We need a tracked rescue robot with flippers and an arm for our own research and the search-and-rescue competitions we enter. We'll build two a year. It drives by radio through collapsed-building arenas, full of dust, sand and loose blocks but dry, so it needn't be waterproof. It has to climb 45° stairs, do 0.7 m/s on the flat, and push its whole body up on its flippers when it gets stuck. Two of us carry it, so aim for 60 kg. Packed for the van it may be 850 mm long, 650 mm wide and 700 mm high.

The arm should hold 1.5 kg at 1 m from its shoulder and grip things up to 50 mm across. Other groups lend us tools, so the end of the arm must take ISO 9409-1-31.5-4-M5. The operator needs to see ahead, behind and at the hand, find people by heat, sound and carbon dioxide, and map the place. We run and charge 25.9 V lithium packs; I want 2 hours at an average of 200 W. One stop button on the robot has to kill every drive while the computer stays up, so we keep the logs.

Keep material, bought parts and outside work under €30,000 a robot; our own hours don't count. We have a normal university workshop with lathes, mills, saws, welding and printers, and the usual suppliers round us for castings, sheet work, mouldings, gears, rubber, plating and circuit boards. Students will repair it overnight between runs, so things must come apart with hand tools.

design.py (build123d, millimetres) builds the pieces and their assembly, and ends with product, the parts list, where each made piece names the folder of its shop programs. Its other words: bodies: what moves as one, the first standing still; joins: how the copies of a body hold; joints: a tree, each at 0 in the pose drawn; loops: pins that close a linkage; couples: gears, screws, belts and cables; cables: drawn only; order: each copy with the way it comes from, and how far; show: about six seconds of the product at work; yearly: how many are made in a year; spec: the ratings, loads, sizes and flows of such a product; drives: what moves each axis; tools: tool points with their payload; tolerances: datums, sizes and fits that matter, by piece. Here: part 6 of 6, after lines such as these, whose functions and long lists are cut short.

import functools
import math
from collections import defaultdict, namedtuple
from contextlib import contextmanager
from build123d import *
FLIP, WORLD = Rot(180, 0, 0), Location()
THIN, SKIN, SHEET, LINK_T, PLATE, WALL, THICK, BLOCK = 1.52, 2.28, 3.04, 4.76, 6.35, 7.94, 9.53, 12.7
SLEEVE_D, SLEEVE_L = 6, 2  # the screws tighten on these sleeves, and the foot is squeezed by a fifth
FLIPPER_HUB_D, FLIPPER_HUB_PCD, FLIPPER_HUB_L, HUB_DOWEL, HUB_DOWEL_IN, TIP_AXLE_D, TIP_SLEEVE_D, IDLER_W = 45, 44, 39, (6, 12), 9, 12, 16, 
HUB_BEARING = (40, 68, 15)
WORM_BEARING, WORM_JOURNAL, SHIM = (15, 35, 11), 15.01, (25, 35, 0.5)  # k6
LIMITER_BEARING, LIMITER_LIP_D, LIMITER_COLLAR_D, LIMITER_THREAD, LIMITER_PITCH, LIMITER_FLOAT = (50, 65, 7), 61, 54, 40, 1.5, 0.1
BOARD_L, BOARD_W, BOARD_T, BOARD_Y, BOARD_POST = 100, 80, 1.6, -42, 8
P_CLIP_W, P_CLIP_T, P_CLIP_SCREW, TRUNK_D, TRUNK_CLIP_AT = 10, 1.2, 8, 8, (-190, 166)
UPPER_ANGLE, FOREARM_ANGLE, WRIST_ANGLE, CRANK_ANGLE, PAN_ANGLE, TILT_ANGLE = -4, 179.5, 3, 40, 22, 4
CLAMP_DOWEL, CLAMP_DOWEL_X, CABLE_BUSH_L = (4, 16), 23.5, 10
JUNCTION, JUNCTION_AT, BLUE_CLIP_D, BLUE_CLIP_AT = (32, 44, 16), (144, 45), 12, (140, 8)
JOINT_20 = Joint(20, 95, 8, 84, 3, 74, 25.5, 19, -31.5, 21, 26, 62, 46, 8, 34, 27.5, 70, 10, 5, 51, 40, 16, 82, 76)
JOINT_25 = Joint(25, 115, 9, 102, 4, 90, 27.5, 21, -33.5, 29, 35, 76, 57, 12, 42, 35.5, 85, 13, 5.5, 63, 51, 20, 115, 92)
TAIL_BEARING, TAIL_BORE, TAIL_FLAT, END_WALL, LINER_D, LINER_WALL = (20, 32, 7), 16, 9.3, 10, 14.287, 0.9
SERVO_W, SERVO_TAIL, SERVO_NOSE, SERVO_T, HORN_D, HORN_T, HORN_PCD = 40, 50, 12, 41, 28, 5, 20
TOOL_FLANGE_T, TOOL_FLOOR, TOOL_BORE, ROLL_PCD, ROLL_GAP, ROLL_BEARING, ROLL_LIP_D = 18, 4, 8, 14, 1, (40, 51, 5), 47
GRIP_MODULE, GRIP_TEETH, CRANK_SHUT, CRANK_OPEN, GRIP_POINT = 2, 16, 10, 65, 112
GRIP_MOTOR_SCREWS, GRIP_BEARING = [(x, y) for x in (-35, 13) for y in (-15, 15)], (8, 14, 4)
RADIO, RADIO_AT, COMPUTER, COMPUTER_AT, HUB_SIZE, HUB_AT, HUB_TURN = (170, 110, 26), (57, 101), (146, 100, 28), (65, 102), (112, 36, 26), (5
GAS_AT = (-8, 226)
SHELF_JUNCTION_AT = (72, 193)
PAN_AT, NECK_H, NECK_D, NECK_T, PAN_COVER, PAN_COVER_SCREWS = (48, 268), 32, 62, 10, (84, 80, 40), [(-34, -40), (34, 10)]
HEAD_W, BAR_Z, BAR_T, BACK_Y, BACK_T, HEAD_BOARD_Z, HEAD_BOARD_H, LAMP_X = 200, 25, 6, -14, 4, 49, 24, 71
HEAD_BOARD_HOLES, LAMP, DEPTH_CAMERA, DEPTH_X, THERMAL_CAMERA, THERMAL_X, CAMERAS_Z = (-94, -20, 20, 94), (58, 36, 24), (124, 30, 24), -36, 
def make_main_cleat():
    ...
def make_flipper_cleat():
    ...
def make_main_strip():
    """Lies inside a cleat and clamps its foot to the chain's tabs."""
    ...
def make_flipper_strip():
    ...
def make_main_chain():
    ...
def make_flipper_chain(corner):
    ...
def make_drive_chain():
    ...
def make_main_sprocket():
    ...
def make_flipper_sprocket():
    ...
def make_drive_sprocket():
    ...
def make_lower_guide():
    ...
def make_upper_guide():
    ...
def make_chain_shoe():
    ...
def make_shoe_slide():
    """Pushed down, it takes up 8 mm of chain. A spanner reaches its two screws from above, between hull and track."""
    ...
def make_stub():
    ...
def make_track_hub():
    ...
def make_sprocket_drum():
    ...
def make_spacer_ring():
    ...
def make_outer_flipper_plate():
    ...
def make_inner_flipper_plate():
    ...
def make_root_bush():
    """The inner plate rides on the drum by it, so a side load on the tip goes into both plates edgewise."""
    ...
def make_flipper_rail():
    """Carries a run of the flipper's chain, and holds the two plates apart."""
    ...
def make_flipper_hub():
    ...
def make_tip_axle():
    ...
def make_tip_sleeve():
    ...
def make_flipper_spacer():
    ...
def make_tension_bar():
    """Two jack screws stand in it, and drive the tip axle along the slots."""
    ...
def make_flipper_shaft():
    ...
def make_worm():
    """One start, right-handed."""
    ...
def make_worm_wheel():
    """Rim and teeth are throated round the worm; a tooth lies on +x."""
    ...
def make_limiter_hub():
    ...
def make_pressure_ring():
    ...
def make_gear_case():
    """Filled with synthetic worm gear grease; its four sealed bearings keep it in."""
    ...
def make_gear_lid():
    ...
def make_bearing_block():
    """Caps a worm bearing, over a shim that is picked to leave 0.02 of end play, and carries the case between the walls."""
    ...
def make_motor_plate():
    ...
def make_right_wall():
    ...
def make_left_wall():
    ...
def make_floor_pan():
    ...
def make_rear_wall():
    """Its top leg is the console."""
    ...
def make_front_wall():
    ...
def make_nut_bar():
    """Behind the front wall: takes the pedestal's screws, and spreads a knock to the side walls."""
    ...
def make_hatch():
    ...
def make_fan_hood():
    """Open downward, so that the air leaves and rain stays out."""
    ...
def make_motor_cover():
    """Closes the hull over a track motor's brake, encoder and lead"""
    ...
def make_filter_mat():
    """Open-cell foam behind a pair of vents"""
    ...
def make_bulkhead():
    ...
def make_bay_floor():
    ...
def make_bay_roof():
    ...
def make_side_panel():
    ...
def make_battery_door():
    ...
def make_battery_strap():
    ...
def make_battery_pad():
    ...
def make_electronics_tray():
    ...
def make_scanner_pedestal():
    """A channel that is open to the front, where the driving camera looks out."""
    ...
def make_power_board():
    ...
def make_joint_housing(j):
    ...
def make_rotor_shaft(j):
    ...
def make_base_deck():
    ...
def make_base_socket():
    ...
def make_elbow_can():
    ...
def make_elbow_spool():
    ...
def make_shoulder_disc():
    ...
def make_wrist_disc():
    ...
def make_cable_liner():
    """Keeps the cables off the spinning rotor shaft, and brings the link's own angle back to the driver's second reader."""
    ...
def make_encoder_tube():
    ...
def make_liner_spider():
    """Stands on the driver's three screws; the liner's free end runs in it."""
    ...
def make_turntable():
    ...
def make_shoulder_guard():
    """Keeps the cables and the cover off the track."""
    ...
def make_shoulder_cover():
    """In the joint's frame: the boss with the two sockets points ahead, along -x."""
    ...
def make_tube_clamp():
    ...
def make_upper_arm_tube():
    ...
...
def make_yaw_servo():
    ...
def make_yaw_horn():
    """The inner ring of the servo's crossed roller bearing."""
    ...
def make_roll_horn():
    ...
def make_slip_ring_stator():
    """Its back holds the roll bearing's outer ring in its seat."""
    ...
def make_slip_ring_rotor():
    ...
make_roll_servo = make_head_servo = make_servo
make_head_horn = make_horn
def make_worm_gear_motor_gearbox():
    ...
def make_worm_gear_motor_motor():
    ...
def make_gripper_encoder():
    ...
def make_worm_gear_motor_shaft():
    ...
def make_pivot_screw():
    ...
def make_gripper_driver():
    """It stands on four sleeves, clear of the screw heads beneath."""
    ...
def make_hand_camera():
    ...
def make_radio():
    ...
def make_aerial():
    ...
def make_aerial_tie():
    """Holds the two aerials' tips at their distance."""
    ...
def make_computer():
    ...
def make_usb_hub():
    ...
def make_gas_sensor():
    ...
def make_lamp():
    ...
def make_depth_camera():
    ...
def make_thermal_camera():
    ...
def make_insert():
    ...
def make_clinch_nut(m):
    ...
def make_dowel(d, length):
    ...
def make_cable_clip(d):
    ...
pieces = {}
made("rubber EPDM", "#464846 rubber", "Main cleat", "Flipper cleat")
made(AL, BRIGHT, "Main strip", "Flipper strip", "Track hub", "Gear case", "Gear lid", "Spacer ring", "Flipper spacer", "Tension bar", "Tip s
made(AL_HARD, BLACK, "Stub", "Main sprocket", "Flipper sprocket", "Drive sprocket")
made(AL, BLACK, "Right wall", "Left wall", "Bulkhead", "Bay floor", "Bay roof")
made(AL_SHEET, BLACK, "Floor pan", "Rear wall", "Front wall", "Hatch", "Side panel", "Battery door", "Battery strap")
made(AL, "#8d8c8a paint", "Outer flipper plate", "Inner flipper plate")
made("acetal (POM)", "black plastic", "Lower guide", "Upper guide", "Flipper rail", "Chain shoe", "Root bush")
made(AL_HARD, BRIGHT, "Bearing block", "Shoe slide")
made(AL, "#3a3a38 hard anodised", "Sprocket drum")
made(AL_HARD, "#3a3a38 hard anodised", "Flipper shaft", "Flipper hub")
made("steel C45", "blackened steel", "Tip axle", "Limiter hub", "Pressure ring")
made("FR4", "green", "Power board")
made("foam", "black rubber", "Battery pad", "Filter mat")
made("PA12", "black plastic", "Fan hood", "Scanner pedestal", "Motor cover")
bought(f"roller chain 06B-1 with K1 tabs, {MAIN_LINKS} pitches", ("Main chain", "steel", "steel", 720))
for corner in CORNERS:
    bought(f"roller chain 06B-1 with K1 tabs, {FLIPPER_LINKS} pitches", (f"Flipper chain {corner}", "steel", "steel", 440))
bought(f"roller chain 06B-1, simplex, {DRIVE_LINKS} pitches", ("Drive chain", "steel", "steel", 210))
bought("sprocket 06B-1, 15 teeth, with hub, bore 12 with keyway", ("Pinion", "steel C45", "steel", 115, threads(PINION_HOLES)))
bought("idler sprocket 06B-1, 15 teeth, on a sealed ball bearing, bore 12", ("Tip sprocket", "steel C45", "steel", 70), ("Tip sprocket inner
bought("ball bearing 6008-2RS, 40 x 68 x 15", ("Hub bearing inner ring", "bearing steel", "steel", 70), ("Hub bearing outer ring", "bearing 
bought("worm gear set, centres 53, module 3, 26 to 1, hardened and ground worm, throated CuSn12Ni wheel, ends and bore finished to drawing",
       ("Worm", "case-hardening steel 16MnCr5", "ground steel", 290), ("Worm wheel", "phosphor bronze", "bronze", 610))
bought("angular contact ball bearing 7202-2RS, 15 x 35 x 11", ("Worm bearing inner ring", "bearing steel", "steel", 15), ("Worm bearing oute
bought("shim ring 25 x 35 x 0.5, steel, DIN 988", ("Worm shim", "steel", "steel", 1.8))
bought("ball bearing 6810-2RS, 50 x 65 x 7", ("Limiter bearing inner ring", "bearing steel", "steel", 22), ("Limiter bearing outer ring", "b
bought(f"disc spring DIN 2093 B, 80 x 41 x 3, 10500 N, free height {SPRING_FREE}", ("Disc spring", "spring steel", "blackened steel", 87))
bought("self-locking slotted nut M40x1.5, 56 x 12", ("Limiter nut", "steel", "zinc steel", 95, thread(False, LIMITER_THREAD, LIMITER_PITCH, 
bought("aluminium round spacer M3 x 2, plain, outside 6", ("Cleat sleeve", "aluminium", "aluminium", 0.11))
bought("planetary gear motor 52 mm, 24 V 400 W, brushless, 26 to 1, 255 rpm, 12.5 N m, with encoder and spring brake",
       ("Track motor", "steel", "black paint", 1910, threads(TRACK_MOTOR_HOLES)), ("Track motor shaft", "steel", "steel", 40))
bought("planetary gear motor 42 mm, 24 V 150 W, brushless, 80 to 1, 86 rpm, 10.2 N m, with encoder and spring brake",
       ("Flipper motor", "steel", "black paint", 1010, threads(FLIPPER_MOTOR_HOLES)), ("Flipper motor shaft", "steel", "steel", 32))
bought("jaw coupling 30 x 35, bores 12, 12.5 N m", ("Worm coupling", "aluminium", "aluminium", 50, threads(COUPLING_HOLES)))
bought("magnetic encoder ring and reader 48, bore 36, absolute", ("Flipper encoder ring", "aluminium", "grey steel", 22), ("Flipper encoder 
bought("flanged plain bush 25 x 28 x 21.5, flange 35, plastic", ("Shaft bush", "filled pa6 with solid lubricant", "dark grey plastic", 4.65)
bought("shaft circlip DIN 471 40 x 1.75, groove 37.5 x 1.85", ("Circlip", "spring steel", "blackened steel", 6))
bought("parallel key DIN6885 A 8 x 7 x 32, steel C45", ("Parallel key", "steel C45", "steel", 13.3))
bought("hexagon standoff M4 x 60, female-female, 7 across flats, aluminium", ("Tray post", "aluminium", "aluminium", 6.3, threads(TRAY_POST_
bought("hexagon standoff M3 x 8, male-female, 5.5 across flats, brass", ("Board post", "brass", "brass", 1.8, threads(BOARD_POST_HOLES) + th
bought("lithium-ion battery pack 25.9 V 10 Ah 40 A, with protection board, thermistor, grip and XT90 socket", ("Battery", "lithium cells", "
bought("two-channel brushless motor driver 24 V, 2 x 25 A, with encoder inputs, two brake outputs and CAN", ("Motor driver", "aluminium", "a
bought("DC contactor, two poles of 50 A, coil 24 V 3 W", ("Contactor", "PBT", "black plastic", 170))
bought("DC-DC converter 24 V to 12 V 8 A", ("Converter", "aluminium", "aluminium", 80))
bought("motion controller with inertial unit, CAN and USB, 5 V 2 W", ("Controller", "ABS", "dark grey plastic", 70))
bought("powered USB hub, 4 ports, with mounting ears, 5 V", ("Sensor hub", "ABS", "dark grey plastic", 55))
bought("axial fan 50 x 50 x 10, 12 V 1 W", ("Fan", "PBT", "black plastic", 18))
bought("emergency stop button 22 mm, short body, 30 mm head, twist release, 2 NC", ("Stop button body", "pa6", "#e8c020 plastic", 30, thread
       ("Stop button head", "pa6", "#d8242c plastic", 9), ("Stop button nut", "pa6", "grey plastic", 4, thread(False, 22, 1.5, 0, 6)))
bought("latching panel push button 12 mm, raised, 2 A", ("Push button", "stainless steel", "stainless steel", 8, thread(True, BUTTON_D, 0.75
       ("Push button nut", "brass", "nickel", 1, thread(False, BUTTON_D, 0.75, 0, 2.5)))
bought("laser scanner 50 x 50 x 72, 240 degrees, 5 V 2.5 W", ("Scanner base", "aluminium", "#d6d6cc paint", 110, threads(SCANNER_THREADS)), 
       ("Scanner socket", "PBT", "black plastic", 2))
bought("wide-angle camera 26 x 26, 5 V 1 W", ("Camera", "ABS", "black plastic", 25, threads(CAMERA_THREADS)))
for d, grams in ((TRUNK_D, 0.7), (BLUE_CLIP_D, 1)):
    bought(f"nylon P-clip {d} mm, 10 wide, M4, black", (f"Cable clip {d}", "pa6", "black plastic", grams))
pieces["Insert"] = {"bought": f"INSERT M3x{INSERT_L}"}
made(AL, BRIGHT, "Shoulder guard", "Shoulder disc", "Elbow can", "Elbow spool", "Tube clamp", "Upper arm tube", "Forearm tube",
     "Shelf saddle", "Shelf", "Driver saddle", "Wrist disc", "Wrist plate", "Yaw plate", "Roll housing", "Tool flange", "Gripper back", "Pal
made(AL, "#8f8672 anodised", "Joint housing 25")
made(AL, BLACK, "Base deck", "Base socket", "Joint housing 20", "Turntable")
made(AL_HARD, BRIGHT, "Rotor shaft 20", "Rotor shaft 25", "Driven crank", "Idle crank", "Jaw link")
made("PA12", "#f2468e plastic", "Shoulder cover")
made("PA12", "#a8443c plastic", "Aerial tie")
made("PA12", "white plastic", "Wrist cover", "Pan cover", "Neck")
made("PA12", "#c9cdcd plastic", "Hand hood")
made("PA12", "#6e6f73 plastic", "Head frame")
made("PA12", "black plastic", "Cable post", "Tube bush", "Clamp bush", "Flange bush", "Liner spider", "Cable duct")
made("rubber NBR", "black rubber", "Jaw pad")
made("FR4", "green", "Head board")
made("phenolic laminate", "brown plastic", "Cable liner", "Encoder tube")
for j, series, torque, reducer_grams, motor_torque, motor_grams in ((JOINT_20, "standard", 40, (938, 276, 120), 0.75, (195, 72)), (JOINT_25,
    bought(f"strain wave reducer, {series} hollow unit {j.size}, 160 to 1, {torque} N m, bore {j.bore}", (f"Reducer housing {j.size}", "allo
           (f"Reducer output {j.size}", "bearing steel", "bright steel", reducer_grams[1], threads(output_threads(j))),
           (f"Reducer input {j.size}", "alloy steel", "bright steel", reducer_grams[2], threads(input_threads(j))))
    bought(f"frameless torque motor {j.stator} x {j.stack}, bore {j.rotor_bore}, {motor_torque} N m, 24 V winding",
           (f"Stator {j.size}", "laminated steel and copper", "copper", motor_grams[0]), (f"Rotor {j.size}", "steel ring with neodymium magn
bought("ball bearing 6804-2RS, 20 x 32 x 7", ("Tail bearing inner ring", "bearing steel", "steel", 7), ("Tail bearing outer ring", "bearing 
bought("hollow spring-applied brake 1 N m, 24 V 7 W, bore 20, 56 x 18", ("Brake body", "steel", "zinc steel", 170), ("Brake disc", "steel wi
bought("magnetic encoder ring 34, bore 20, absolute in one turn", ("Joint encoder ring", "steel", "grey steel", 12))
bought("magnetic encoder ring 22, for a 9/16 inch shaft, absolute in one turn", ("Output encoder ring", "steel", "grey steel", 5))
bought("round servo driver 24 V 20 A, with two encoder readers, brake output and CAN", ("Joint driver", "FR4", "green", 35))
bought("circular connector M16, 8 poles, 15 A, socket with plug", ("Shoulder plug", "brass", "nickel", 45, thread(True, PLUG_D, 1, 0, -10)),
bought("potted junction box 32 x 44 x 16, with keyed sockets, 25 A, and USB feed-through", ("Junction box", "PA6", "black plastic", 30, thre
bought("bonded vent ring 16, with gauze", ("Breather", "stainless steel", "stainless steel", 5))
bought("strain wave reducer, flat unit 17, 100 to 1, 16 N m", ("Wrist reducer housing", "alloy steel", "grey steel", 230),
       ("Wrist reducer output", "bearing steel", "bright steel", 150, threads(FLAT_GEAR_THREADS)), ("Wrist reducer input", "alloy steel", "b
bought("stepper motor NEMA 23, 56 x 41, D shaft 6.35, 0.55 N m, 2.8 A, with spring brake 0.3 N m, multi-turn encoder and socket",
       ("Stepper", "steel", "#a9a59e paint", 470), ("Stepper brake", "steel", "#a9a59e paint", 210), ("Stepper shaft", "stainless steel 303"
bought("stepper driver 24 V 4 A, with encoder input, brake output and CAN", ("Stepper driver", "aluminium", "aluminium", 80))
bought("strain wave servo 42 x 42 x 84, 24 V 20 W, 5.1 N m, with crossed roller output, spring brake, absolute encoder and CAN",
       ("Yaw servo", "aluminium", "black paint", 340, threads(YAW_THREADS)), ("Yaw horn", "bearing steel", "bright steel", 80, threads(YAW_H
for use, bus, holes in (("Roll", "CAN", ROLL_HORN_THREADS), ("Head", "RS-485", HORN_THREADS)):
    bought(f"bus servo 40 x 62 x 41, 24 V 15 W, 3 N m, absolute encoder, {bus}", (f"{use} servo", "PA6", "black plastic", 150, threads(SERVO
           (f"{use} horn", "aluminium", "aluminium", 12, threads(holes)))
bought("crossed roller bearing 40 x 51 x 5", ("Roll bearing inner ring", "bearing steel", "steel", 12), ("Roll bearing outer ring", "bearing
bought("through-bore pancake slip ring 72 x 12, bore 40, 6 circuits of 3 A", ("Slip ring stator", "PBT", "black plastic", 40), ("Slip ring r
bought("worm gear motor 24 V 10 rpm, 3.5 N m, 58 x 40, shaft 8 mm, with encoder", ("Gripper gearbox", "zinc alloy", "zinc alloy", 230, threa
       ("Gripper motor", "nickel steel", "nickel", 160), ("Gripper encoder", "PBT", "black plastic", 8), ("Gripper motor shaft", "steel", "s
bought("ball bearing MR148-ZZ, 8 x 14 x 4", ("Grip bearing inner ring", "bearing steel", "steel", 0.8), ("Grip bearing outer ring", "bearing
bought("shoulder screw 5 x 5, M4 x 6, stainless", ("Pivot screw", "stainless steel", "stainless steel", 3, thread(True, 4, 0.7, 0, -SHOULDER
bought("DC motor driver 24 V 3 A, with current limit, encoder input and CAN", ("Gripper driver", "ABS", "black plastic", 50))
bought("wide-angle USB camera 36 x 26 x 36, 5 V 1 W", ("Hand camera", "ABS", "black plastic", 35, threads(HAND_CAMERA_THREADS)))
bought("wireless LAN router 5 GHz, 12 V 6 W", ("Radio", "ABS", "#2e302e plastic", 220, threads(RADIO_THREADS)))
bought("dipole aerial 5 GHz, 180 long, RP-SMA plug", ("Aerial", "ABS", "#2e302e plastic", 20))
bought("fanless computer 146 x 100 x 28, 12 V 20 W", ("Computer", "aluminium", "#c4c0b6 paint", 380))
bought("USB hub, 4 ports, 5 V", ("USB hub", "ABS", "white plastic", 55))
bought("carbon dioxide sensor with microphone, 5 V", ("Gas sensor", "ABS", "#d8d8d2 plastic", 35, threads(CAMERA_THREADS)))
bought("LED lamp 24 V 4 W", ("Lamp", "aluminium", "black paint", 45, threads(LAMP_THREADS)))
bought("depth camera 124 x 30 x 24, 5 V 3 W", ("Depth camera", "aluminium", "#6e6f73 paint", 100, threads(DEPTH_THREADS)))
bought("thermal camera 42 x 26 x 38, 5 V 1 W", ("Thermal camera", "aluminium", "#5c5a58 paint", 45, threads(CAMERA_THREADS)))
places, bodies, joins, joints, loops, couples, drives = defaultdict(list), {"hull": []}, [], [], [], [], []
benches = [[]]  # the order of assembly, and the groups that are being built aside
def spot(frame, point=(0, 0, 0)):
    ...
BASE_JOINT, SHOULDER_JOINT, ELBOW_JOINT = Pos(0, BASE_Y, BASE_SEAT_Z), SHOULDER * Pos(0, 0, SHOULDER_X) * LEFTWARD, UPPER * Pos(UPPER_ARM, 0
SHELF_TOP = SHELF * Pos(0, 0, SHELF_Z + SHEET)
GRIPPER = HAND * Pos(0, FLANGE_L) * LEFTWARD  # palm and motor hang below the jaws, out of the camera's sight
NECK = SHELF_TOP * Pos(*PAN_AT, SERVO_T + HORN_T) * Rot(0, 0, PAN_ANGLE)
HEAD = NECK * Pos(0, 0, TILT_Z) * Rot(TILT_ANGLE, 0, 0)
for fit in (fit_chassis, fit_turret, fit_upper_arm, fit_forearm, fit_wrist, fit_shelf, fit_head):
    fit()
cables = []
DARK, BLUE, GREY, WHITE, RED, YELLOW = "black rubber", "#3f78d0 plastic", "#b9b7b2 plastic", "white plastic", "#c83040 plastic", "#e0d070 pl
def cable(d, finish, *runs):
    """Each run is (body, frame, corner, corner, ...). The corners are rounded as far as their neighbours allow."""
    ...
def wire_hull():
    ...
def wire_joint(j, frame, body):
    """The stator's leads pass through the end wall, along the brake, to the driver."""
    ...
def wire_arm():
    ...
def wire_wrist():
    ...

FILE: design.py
def wire_shelf():
    body, face = "upper arm", COMPUTER_AT[1] + COMPUTER[1] / 2
    cable(2, YELLOW, (body, SHELF_TOP, (1, 68, 41), (-14, 62, 44), (2, 36, 34), (21, 32, 21), (21, 55, 21)))
    cable(3, RED, (body, SHELF_TOP, (128, face, 15), (128, 170, 15), (176, 170, 15), (162, 170, -33), (179, 170, -82), (120, 170, -81), (120, 140, -70), (120, 140, -SHEET - RADIO[2])))
    box, (wide, long, high) = SHELF_TOP * Pos(*SHELF_JUNCTION_AT), JUNCTION
    cable(3, DARK, (body, box, (-long / 2, -8, 8), (-38, -8, 8), (-38, 4, 24)), (body, SHELF_TOP * Pos(*PAN_AT), (-14, -SERVO_TAIL, 24)))
    cable(3.5, DARK, (body, box, (8, -wide / 2, 8), (8, face - SHELF_JUNCTION_AT[1], 8)))
    cable(2.5, DARK, (body, SHELF_TOP, (12, face, 12), (12, 185, 12), (2, GAS_AT[1] - 15, 12)))
    for d, off, start in ((7, -2, (body, SHELF_TOP, (32, face, 20), (36, 188, 42))), (4.5, 4, (body, box, (-6, 6, high), (-6, 6, 38)))):  # the head's data and its supply, side by side
        cable(d, DARK, start, (body, WORLD, (160 + off, 8 + off, 428)), ("neck", WORLD, (176 + off, 42 + off, 500)), ("head", WORLD, (100 + off, 48 + off, 566)),
              ("head", HEAD, (BUNDLE_X + off, HEAD_BOARD_Y - BOARD_T, HEAD_BOARD_Z)))
    for start, x in CAMERA_LEADS:
        cable(3, DARK, ("head", HEAD, (start, HEAD_BOARD_Y - BOARD_T, HEAD_BOARD_Z), (start, -38, HEAD_BOARD_Z), (x, -34, CAMERA_LEAD_Z), (x, BACK_Y + BACK_T, CAMERA_LEAD_Z)))
    for x in (LAMP_PLUG_X, -LAMP_PLUG_X):
        cable(3, DARK, ("head", HEAD, (x, HEAD_BOARD_Y - BOARD_T, HEAD_BOARD_Z), (x, -33, HEAD_BOARD_Z), (x, -30, 13), (x, -LAMP[1] / 2, 13)))
    cable(3, DARK, ("head", HEAD, (TILT_PLUG_X, HEAD_BOARD_Y - BOARD_T, HEAD_BOARD_Z), (TILT_PLUG_X, -32, HEAD_BOARD_Z), (-38, -28, 10)),
          ("neck", NECK, (-37, 32, TILT_Z - 10), (-10, 36, TILT_Z - 25), (-10, SERVO_W / 2, TILT_Z - 25)))


wire_hull()
wire_joint(JOINT_20, BASE_JOINT, "hull")
wire_joint(JOINT_25, SHOULDER_JOINT, "turret")
wire_joint(JOINT_20, ELBOW_JOINT, "upper arm")
wire_arm()
wire_wrist()
wire_shelf()

if __name__ == "__main__":
    def copies(name, piece):
        return [place * piece for place in places[name]]

    assembly = Compound(children=[
        *copies("Main cleat", make_main_cleat()),  # Main cleat
        *copies("Flipper cleat", make_flipper_cleat()),  # Flipper cleat
        *copies("Main strip", make_main_strip()),  # Main strip
        *copies("Flipper strip", make_flipper_strip()),  # Flipper strip
        *copies("Cleat sleeve", ring(SLEEVE_D, 3.2, SLEEVE_L)),  # Cleat sleeve
        *copies("Track hub", make_track_hub()),  # Track hub
        *copies("Sprocket drum", make_sprocket_drum()),  # Sprocket drum
        *copies("Spacer ring", make_spacer_ring()),  # Spacer ring
        *copies("Flipper spacer", make_flipper_spacer()),  # Flipper spacer
        *copies("Tension bar", make_tension_bar()),  # Tension bar
        *copies("Tip sleeve", make_tip_sleeve()),  # Tip sleeve
        *copies("Motor plate", make_motor_plate()),  # Motor plate
        *copies("Electronics tray", make_electronics_tray()),  # Electronics tray
        *copies("Nut bar", make_nut_bar()),  # Nut bar
        *copies("Stub", make_stub()),  # Stub
        *copies("Main sprocket", make_main_sprocket()),  # Main sprocket
        *copies("Flipper sprocket", make_flipper_sprocket()),  # Flipper sprocket
        *copies("Drive sprocket", make_drive_sprocket()),  # Drive sprocket
        *copies("Right wall", make_right_wall()),  # Right wall
        *copies("Left wall", make_left_wall()),  # Left wall
        *copies("Bulkhead", make_bulkhead()),  # Bulkhead
        *copies("Bay floor", make_bay_floor()),  # Bay floor
        *copies("Bay roof", make_bay_roof()),  # Bay roof
        *copies("Floor pan", make_floor_pan()),  # Floor pan
        *copies("Rear wall", make_rear_wall()),  # Rear wall
        *copies("Front wall", make_front_wall()),  # Front wall
        *copies("Hatch", make_hatch()),  # Hatch
        *copies("Side panel", make_side_panel()),  # Side panel
        *copies("Battery door", make_battery_door()),  # Battery door
        *copies("Battery strap", make_battery_strap()),  # Battery strap
        *copies("Outer flipper plate", make_outer_flipper_plate()),  # Outer flipper plate
        *copies("Inner flipper plate", make_inner_flipper_plate()),  # Inner flipper plate
        *copies("Lower guide", make_lower_guide()),  # Lower guide
        *copies("Upper guide", make_upper_guide()),  # Upper guide
        *copies("Flipper rail", make_flipper_rail()),  # Flipper rail
        *copies("Chain shoe", make_chain_shoe()),  # Chain shoe
        *copies("Shoe slide", make_shoe_slide()),  # Shoe slide
        *copies("Root bush", make_root_bush()),  # Root bush
        *copies("Gear case", make_gear_case()),  # Gear case
        *copies("Gear lid", make_gear_lid()),  # Gear lid
        *copies("Limiter hub", make_limiter_hub()),  # Limiter hub
        *copies("Pressure ring", make_pressure_ring()),  # Pressure ring
        *copies("Bearing block", make_bearing_block()),  # Bearing block
        *copies("Flipper shaft", make_flipper_shaft()),  # Flipper shaft
        *copies("Flipper hub", make_flipper_hub()),  # Flipper hub
        *copies("Tip axle", make_tip_axle()),  # Tip axle
        *copies("Worm", make_worm()),  # Worm
        *copies("Power board", make_power_board()),  # Power board
        *copies("Battery pad", make_battery_pad()),  # Battery pad
        *copies("Worm wheel", make_worm_wheel()),  # Worm wheel
        *copies("Fan hood", make_fan_hood()),  # Fan hood
        *copies("Motor cover", make_motor_cover()),  # Motor cover
        *copies("Filter mat", make_filter_mat()),  # Filter mat
        *copies("Scanner pedestal", make_scanner_pedestal()),  # Scanner pedestal
        *copies("Main chain", make_main_chain()),  # Main chain
        *copies("Flipper chain front right", make_flipper_chain("front right")),  # Flipper chain front right
        *copies("Flipper chain rear right", make_flipper_chain("rear right")),  # Flipper chain rear right
        *copies("Flipper chain front left", make_flipper_chain("front left")),  # Flipper chain front left
        *copies("Flipper chain rear left", make_flipper_chain("rear left")),  # Flipper chain rear left
        *copies("Drive chain", make_drive_chain()),  # Drive chain
        *copies("Pinion", make_pinion()),  # Pinion
        *copies("Tip sprocket", make_tip_sprocket()),  # Tip sprocket
        *copies("Tip sprocket inner ring", make_tip_sprocket_inner_ring()),  # Tip sprocket inner ring
        *copies("Hub bearing inner ring", make_inner_ring(*HUB_BEARING)),  # Hub bearing inner ring
        *copies("Hub bearing outer ring", make_outer_ring(*HUB_BEARING)),  # Hub bearing outer ring
        *copies("Worm bearing inner ring", make_inner_ring(*WORM_BEARING)),  # Worm bearing inner ring

        *copies("Worm bearing outer ring", make_outer_ring(*WORM_BEARING)),  # Worm bearing outer ring
        *copies("Track motor", make_track_motor()),  # Track motor
        *copies("Track motor shaft", make_track_motor_shaft()),  # Track motor shaft
        *copies("Flipper motor", make_flipper_motor()),  # Flipper motor
        *copies("Flipper motor shaft", make_flipper_motor_shaft()),  # Flipper motor shaft
        *copies("Worm coupling", make_worm_coupling()),  # Worm coupling
        *copies("Worm shim", ring(SHIM[1], SHIM[0], SHIM[2])),  # Worm shim
        *copies("Limiter bearing inner ring", make_inner_ring(*LIMITER_BEARING)),  # Limiter bearing inner ring
        *copies("Limiter bearing outer ring", make_outer_ring(*LIMITER_BEARING)),  # Limiter bearing outer ring
        *copies("Disc spring", make_disc_spring()),  # Disc spring
        *copies("Limiter nut", make_limiter_nut()),  # Limiter nut
        *copies("Flipper encoder ring", make_flipper_encoder_ring()),  # Flipper encoder ring
        *copies("Flipper encoder reader", make_flipper_encoder_reader()),  # Flipper encoder reader
        *copies("Shaft bush", make_shaft_bush()),  # Shaft bush
        *copies("Circlip", make_circlip()),  # Circlip
        *copies("Parallel key", make_parallel_key_key()),  # Parallel key
        *copies("Tray post", make_hexagon_standoff_standoff()),  # Tray post
        *copies("Board post", make_board_post()),  # Board post
        *copies("Battery", make_battery()),  # Battery
        *copies("Motor driver", make_motor_driver()),  # Motor driver
        *copies("Contactor", make_contactor()),  # Contactor
        *copies("Converter", make_converter()),  # Converter
        *copies("Controller", make_controller()),  # Controller
        *copies("Sensor hub", make_sensor_hub()),  # Sensor hub
        *copies("Fan", make_fan()),  # Fan
        *copies("Stop button body", make_stop_button_body()),  # Stop button body
        *copies("Stop button head", make_stop_button_head()),  # Stop button head
        *copies("Stop button nut", make_stop_button_nut()),  # Stop button nut
        *copies("Push button", make_push_button()),  # Push button
        *copies("Push button nut", make_push_button_nut()),  # Push button nut
        *copies("Scanner base", make_scanner_base()),  # Scanner base
        *copies("Scanner window", make_scanner_window()),  # Scanner window
        *copies("Scanner socket", make_scanner_socket()),  # Scanner socket
        *copies("Camera", make_camera()),  # Camera
        *copies("Cable clip 8", make_cable_clip(TRUNK_D)),  # Cable clip 8
        *copies("Cable clip 12", make_cable_clip(BLUE_CLIP_D)),  # Cable clip 12
        *copies("Insert", make_insert()),  # Insert
        *copies("Shoulder guard", make_shoulder_guard()),  # Shoulder guard
        *copies("Shoulder disc", make_shoulder_disc()),  # Shoulder disc
        *copies("Elbow can", make_elbow_can()),  # Elbow can
        *copies("Elbow spool", make_elbow_spool()),  # Elbow spool
        *copies("Tube clamp", make_tube_clamp()),  # Tube clamp
        *copies("Upper arm tube", make_upper_arm_tube()),  # Upper arm tube
        *copies("Forearm tube", make_forearm_tube()),  # Forearm tube
        *copies("Shelf saddle", make_shelf_saddle()),  # Shelf saddle
        *copies("Shelf", make_shelf()),  # Shelf
        *copies("Driver saddle", make_driver_saddle()),  # Driver saddle
        *copies("Wrist disc", make_wrist_disc()),  # Wrist disc
        *copies("Wrist plate", make_wrist_plate()),  # Wrist plate
        *copies("Yaw plate", make_yaw_plate()),  # Yaw plate
        *copies("Tool flange", make_tool_flange()),  # Tool flange
        *copies("Gripper back", make_gripper_back()),  # Gripper back
        *copies("Palm", make_palm()),  # Palm
        *copies("Jaw", make_jaw()),  # Jaw
        *copies("Joint housing 25", make_joint_housing(JOINT_25)),  # Joint housing 25
        *copies("Base deck", make_base_deck()),  # Base deck
        *copies("Base socket", make_base_socket()),  # Base socket
        *copies("Joint housing 20", make_joint_housing(JOINT_20)),  # Joint housing 20
        *copies("Turntable", make_turntable()),  # Turntable
        *copies("Rotor shaft 20", make_rotor_shaft(JOINT_20)),  # Rotor shaft 20
        *copies("Rotor shaft 25", make_rotor_shaft(JOINT_25)),  # Rotor shaft 25
        *copies("Driven crank", make_driven_crank()),  # Driven crank
        *copies("Idle crank", make_idle_crank()),  # Idle crank
        *copies("Jaw link", make_jaw_link()),  # Jaw link
        *copies("Shoulder cover", make_shoulder_cover()),  # Shoulder cover
        *copies("Aerial tie", make_aerial_tie()),  # Aerial tie
        *copies("Wrist cover", make_wrist_cover()),  # Wrist cover
        *copies("Pan cover", make_pan_cover()),  # Pan cover
        *copies("Neck", make_neck()),  # Neck
        *copies("Hand hood", make_hand_hood()),  # Hand hood
        *copies("Head frame", make_head_frame()),  # Head frame
        *copies("Cable post", make_cable_post()),  # Cable post
        *copies("Tube bush", make_tube_bush()),  # Tube bush
        *copies("Clamp bush", make_clamp_bush()),  # Clamp bush
        *copies("Flange bush", make_flange_bush()),  # Flange bush
        *copies("Head board", make_head_board()),  # Head board
        *copies("Cable liner", make_cable_liner()),  # Cable liner
        *copies("Encoder tube", make_encoder_tube()),  # Encoder tube
        *copies("Liner spider", make_liner_spider()),  # Liner spider
        *copies("Output encoder ring", make_output_encoder_ring()),  # Output encoder ring
        *copies("Cable duct", make_cable_duct()),  # Cable duct
        *copies("Reducer housing 20", make_reducer_housing(JOINT_20)),  # Reducer housing 20
        *copies("Reducer output 20", make_reducer_output(JOINT_20)),  # Reducer output 20
        *copies("Reducer input 20", make_reducer_input(JOINT_20)),  # Reducer input 20
        *copies("Stator 20", make_stator(JOINT_20)),  # Stator 20
        *copies("Rotor 20", make_rotor(JOINT_20)),  # Rotor 20
        *copies("Reducer housing 25", make_reducer_housing(JOINT_25)),  # Reducer housing 25
        *copies("Reducer output 25", make_reducer_output(JOINT_25)),  # Reducer output 25
        *copies("Reducer input 25", make_reducer_input(JOINT_25)),  # Reducer input 25
        *copies("Stator 25", make_stator(JOINT_25)),  # Stator 25
        *copies("Rotor 25", make_rotor(JOINT_25)),  # Rotor 25
        *copies("Tail bearing inner ring", make_inner_ring(*TAIL_BEARING)),  # Tail bearing inner ring
        *copies("Tail bearing outer ring", make_outer_ring(*TAIL_BEARING)),  # Tail bearing outer ring
        *copies("Brake body", make_brake_body()),  # Brake body
        *copies("Brake disc", make_brake_disc()),  # Brake disc
        *copies("Joint encoder ring", make_joint_encoder_ring()),  # Joint encoder ring
        *copies("Joint driver", make_joint_driver()),  # Joint driver
        *copies("Shoulder plug", make_shoulder_plug()),  # Shoulder plug
        *copies("Shoulder plug nut", make_shoulder_plug_nut()),  # Shoulder plug nut
        *copies("Junction box", make_junction_box()),  # Junction box
        *copies("Breather", make_breather()),  # Breather
        *copies("Wrist reducer housing", make_wrist_reducer_housing()),  # Wrist reducer housing
        *copies("Wrist reducer output", make_wrist_reducer_output()),  # Wrist reducer output
        *copies("Wrist reducer input", make_wrist_reducer_input()),  # Wrist reducer input
        *copies("Stepper", make_stepper()),  # Stepper
        *copies("Stepper brake", make_stepper_brake()),  # Stepper brake
        *copies("Stepper shaft", make_stepper_shaft()),  # Stepper shaft
        *copies("Stepper driver", make_stepper_driver()),  # Stepper driver
        *copies("Yaw servo", make_yaw_servo()),  # Yaw servo
        *copies("Yaw horn", make_yaw_horn()),  # Yaw horn
        *copies("Roll servo", make_roll_servo()),  # Roll servo
        *copies("Roll horn", make_roll_horn()),  # Roll horn
        *copies("Head servo", make_head_servo()),  # Head servo
        *copies("Head horn", make_head_horn()),  # Head horn
        *copies("Gripper gearbox", make_worm_gear_motor_gearbox()),  # Gripper gearbox
        *copies("Gripper motor", make_worm_gear_motor_motor()),  # Gripper motor
        *copies("Gripper encoder", make_gripper_encoder()),  # Gripper encoder
        *copies("Jaw pad", make_jaw_pad()),  # Jaw pad
        *copies("Roll housing", make_roll_housing()),  # Roll housing
        *copies("Roll bearing inner ring", make_inner_ring(*ROLL_BEARING)),  # Roll bearing inner ring
        *copies("Roll bearing outer ring", make_outer_ring(*ROLL_BEARING)),  # Roll bearing outer ring
        *copies("Slip ring stator", make_slip_ring_stator()),  # Slip ring stator
        *copies("Slip ring rotor", make_slip_ring_rotor()),  # Slip ring rotor
        *copies("Gripper motor shaft", make_worm_gear_motor_shaft()),  # Gripper motor shaft
        *copies("Grip bearing inner ring", make_inner_ring(*GRIP_BEARING)),  # Grip bearing inner ring
        *copies("Grip bearing outer ring", make_outer_ring(*GRIP_BEARING)),  # Grip bearing outer ring
        *copies("Pivot screw", make_pivot_screw()),  # Pivot screw
        *copies("Gripper driver", make_gripper_driver()),  # Gripper driver
        *copies("Hand camera", make_hand_camera()),  # Hand camera
        *copies("Radio", make_radio()),  # Radio
        *copies("Aerial", make_aerial()),  # Aerial
        *copies("Computer", make_computer()),  # Computer
        *copies("USB hub", make_usb_hub()),  # USB hub
        *copies("Gas sensor", make_gas_sensor()),  # Gas sensor
        *copies("Lamp", make_lamp()),  # Lamp
        *copies("Depth camera", make_depth_camera()),  # Depth camera
        *copies("Thermal camera", make_thermal_camera()),  # Thermal camera
        *copies("Cap screw M3x10", make_cap_screw(3, 10)),  # Cap screw M3x10
        *copies("Button screw M4x8", make_button_screw(4, 8)),  # Button screw M4x8
        *copies("Dowel 6x12", make_dowel(*HUB_DOWEL)),  # Dowel 6x12
        *copies("Hexagon screw M5x12", make_hexagon_screw(5, 12)),  # Hexagon screw M5x12
        *copies("Cap screw M5x90", make_cap_screw(5, 90)),  # Cap screw M5x90
        *copies("Button screw M5x10", make_button_screw(5, 10)),  # Button screw M5x10
        *copies("Set screw M5x10", make_set_screw(5, 10)),  # Set screw M5x10
        *copies("Button screw M4x16", make_button_screw(4, 16)),  # Button screw M4x16
        *copies("Button screw M5x20", make_button_screw(5, 20)),  # Button screw M5x20
        *copies("Button screw M6x14", make_button_screw(6, 14)),  # Button screw M6x14
        *copies("Button screw M5x16", make_button_screw(5, 16)),  # Button screw M5x16
        *copies("Set screw M5x6", make_set_screw(5, 6)),  # Set screw M5x6
        *copies("Button screw M5x30", make_button_screw(5, 30)),  # Button screw M5x30
        *copies("Button screw M5x12", make_button_screw(5, 12)),  # Button screw M5x12
        *copies("Button screw M3x8", make_button_screw(3, 8)),  # Button screw M3x8
        *copies("Button screw M5x25", make_button_screw(5, 25)),  # Button screw M5x25
        *copies("Button screw M3x6", make_button_screw(3, 6)),  # Button screw M3x6
        *copies("Button screw M3x5", make_button_screw(3, 5)),  # Button screw M3x5
        *copies("Button screw M4x10", make_button_screw(4, 10)),  # Button screw M4x10
        *copies("Clinch nut M6", make_clinch_nut(6)),  # Clinch nut M6
        *copies("Hexagon screw M6x35", make_hexagon_screw(6, 35)),  # Hexagon screw M6x35
        *copies("Thin nut M6", make_thin_nut(6)),  # Thin nut M6
        *copies("Clinch nut M3", make_clinch_nut(3)),  # Clinch nut M3
        *copies("Clinch nut M4", make_clinch_nut(4)),  # Clinch nut M4
        *copies("Button screw M3x14", make_button_screw(3, 14)),  # Button screw M3x14
        *copies("Button screw M4x25", make_button_screw(4, 25)),  # Button screw M4x25
        *copies("Button screw M4x12", make_button_screw(4, 12)),  # Button screw M4x12
        *copies("Button screw M8x16", make_button_screw(8, 16)),  # Button screw M8x16
        *copies("Cap screw M5x12", make_cap_screw(5, 12)),  # Cap screw M5x12
        *copies("Cap screw M3x16", make_cap_screw(3, 16)),  # Cap screw M3x16
        *copies("Cap screw M3x40", make_cap_screw(3, 40)),  # Cap screw M3x40
        *copies("Cap screw M4x8", make_cap_screw(4, 8)),  # Cap screw M4x8
        *copies("Button screw M3x16", make_button_screw(3, 16)),  # Button screw M3x16
        *copies("Cap screw M3x20", make_cap_screw(3, 20)),  # Cap screw M3x20
        *copies("Cap screw M4x16", make_cap_screw(4, 16)),  # Cap screw M4x16
        *copies("Dowel 4x16", make_dowel(*CLAMP_DOWEL)),  # Dowel 4x16
        *copies("Dowel 4x10", make_dowel(4, 10)),  # Dowel 4x10
        *copies("Dowel 4x12", make_dowel(4, 12)),  # Dowel 4x12
        *copies("Dowel 5x10", make_dowel(5, 10)),  # Dowel 5x10
        *copies("Dowel 5x16", make_dowel(5, 16)),  # Dowel 5x16
        *copies("Dowel 5x24", make_dowel(5, 24)),  # Dowel 5x24
        *copies("Cap screw M4x12", make_cap_screw(4, 12)),  # Cap screw M4x12
        *copies("Button screw M3x12", make_button_screw(3, 12)),  # Button screw M3x12
        *copies("Cap screw M5x25", make_cap_screw(5, 25)),  # Cap screw M5x25
        *copies("Cap screw M4x6", make_cap_screw(4, 6)),  # Cap screw M4x6
        *copies("Cap screw M5x20", make_cap_screw(5, 20)),  # Cap screw M5x20
        *copies("Cap screw M3x8", make_cap_screw(3, 8)),  # Cap screw M3x8
        *copies("Cap screw M3x30", make_cap_screw(3, 30)),  # Cap screw M3x30
        *copies("Cap screw M3x14", make_cap_screw(3, 14)),  # Cap screw M3x14
    ])

product = {
    "name": "Tracked rescue robot with flippers",
    "yearly": 2,
    "pieces": pieces,
    "bodies": bodies,
    "joins": joins,
    "joints": joints,
    "loops": loops,
    "couples": couples,
    "drives": drives,
    "tools": [{"on": "Palm-1", "at": spot(GRIPPER, (0, GRIP_POINT, 0)), "payload_kg": 1.5}],
    "spec": {"grams": 60000, "volts": 25.9, "watts": 200, "run_hours": 2,
             "mates": [["Tool flange-1", "PCD 31.5"], ["Wrist plate-1", "NEMA 23"]]},
    "tolerances": {"together": [["Flipper hub", "Outer flipper plate"], ["Tool flange", "Gripper back"]]},  # their dowel holes are reamed as pairs, which are marked and kept together
    "order": benches[0],
    # Rails: two packs of 25.9 V, each behind a 30 A fuse on the power board. They are never joined, so neither can charge the other.
    #   Right and left motor bus, 25.9 V 30 A each, behind a pole of the contactor. The stop button's contacts lie in the coil's circuit, so it cuts every drive and sets the brakes.
    #   In series with them, a watchdog switch on the power board stays closed only while the controller pulses it.
    #   Arm bus, 25.9 V 20 A, fused from the right motor bus, by two cores of 1.5 mm2 a pole in the trunk. Base joint, 10 A, fused from the left one.
    #   Logic, 25.9 V 5 A, from both packs through a diode each, ahead of the contactor; the first console button is its main switch.
    #   12 V 8 A from the converter: fan, and by the trunk radio (white lead) and computer.  5 V 2 A from the power board: controller, sensor hub, scanner, nose and rear cameras.
    # Track motor (17 A, 25 A peak) and flipper motor (6 A), each with brake and encoder: that side's motor driver, 2 x 25 A, by a motor lead each.
    # Base, shoulder and elbow: stator, brake and both encoders on the joint's own driver, by the base lead, the grey lead and the thin blue lead.
    #   Their peak of 15 A is in the windings; at these low speeds each then draws 5 A from the bus, and all above the base 17 A.
    # Thick blue bus, arm supply and CAN: yaw servo with its brake, and from there the stepper driver (stepper 2.8 A, brake, encoder), gripper driver and roll servo.
    #   The gripper's motor and encoder: gripper driver, through the slip ring.
    # Thick black lead, arm bus and 12 V: the shelf's junction box, and from there computer, pan servo and head board (tilt servo, lamps, 5 V for its cameras).
    # USB to the computer: sensor hub (controller, scanner, nose and rear cameras) through the base joint and by the thin black lead; hand camera, with its 5 V, through forearm and elbow;
    #   head cameras, with the servos' RS-485, by the head's bundle. Flipper encoders and the other three buttons: controller inputs.
    "cables": cables,
    "show": [{"move": {"front flippers": -53, "front right wheel": -270, "rear left wheel": 270, "head pan": -90}, "seconds": 1.3},
             {"move": {"shoulder": 80, "elbow": -95, "wrist pitch": 15, "head tilt": -20, "head pan": -70, "grip": CRANK_OPEN - CRANK_ANGLE}, "seconds": 1.3},
             {"move": {"base": -40, "shoulder": 60, "elbow": -170, "wrist pitch": 100, "wrist yaw": 30, "head pan": -PAN_ANGLE, "head tilt": -70}, "seconds": 1.4},
             {"move": {"grip": CRANK_SHUT - CRANK_ANGLE}, "seconds": 0.4},
             {"move": {"tool roll": 180}, "seconds": 0.7},
             {"move": {"rear flippers": -50, "front flippers": 0, "front right wheel": 0, "rear left wheel": 0, "base": 0, "shoulder": 85, "elbow": -150, "wrist yaw": 0}, "seconds": 1.3}],
}
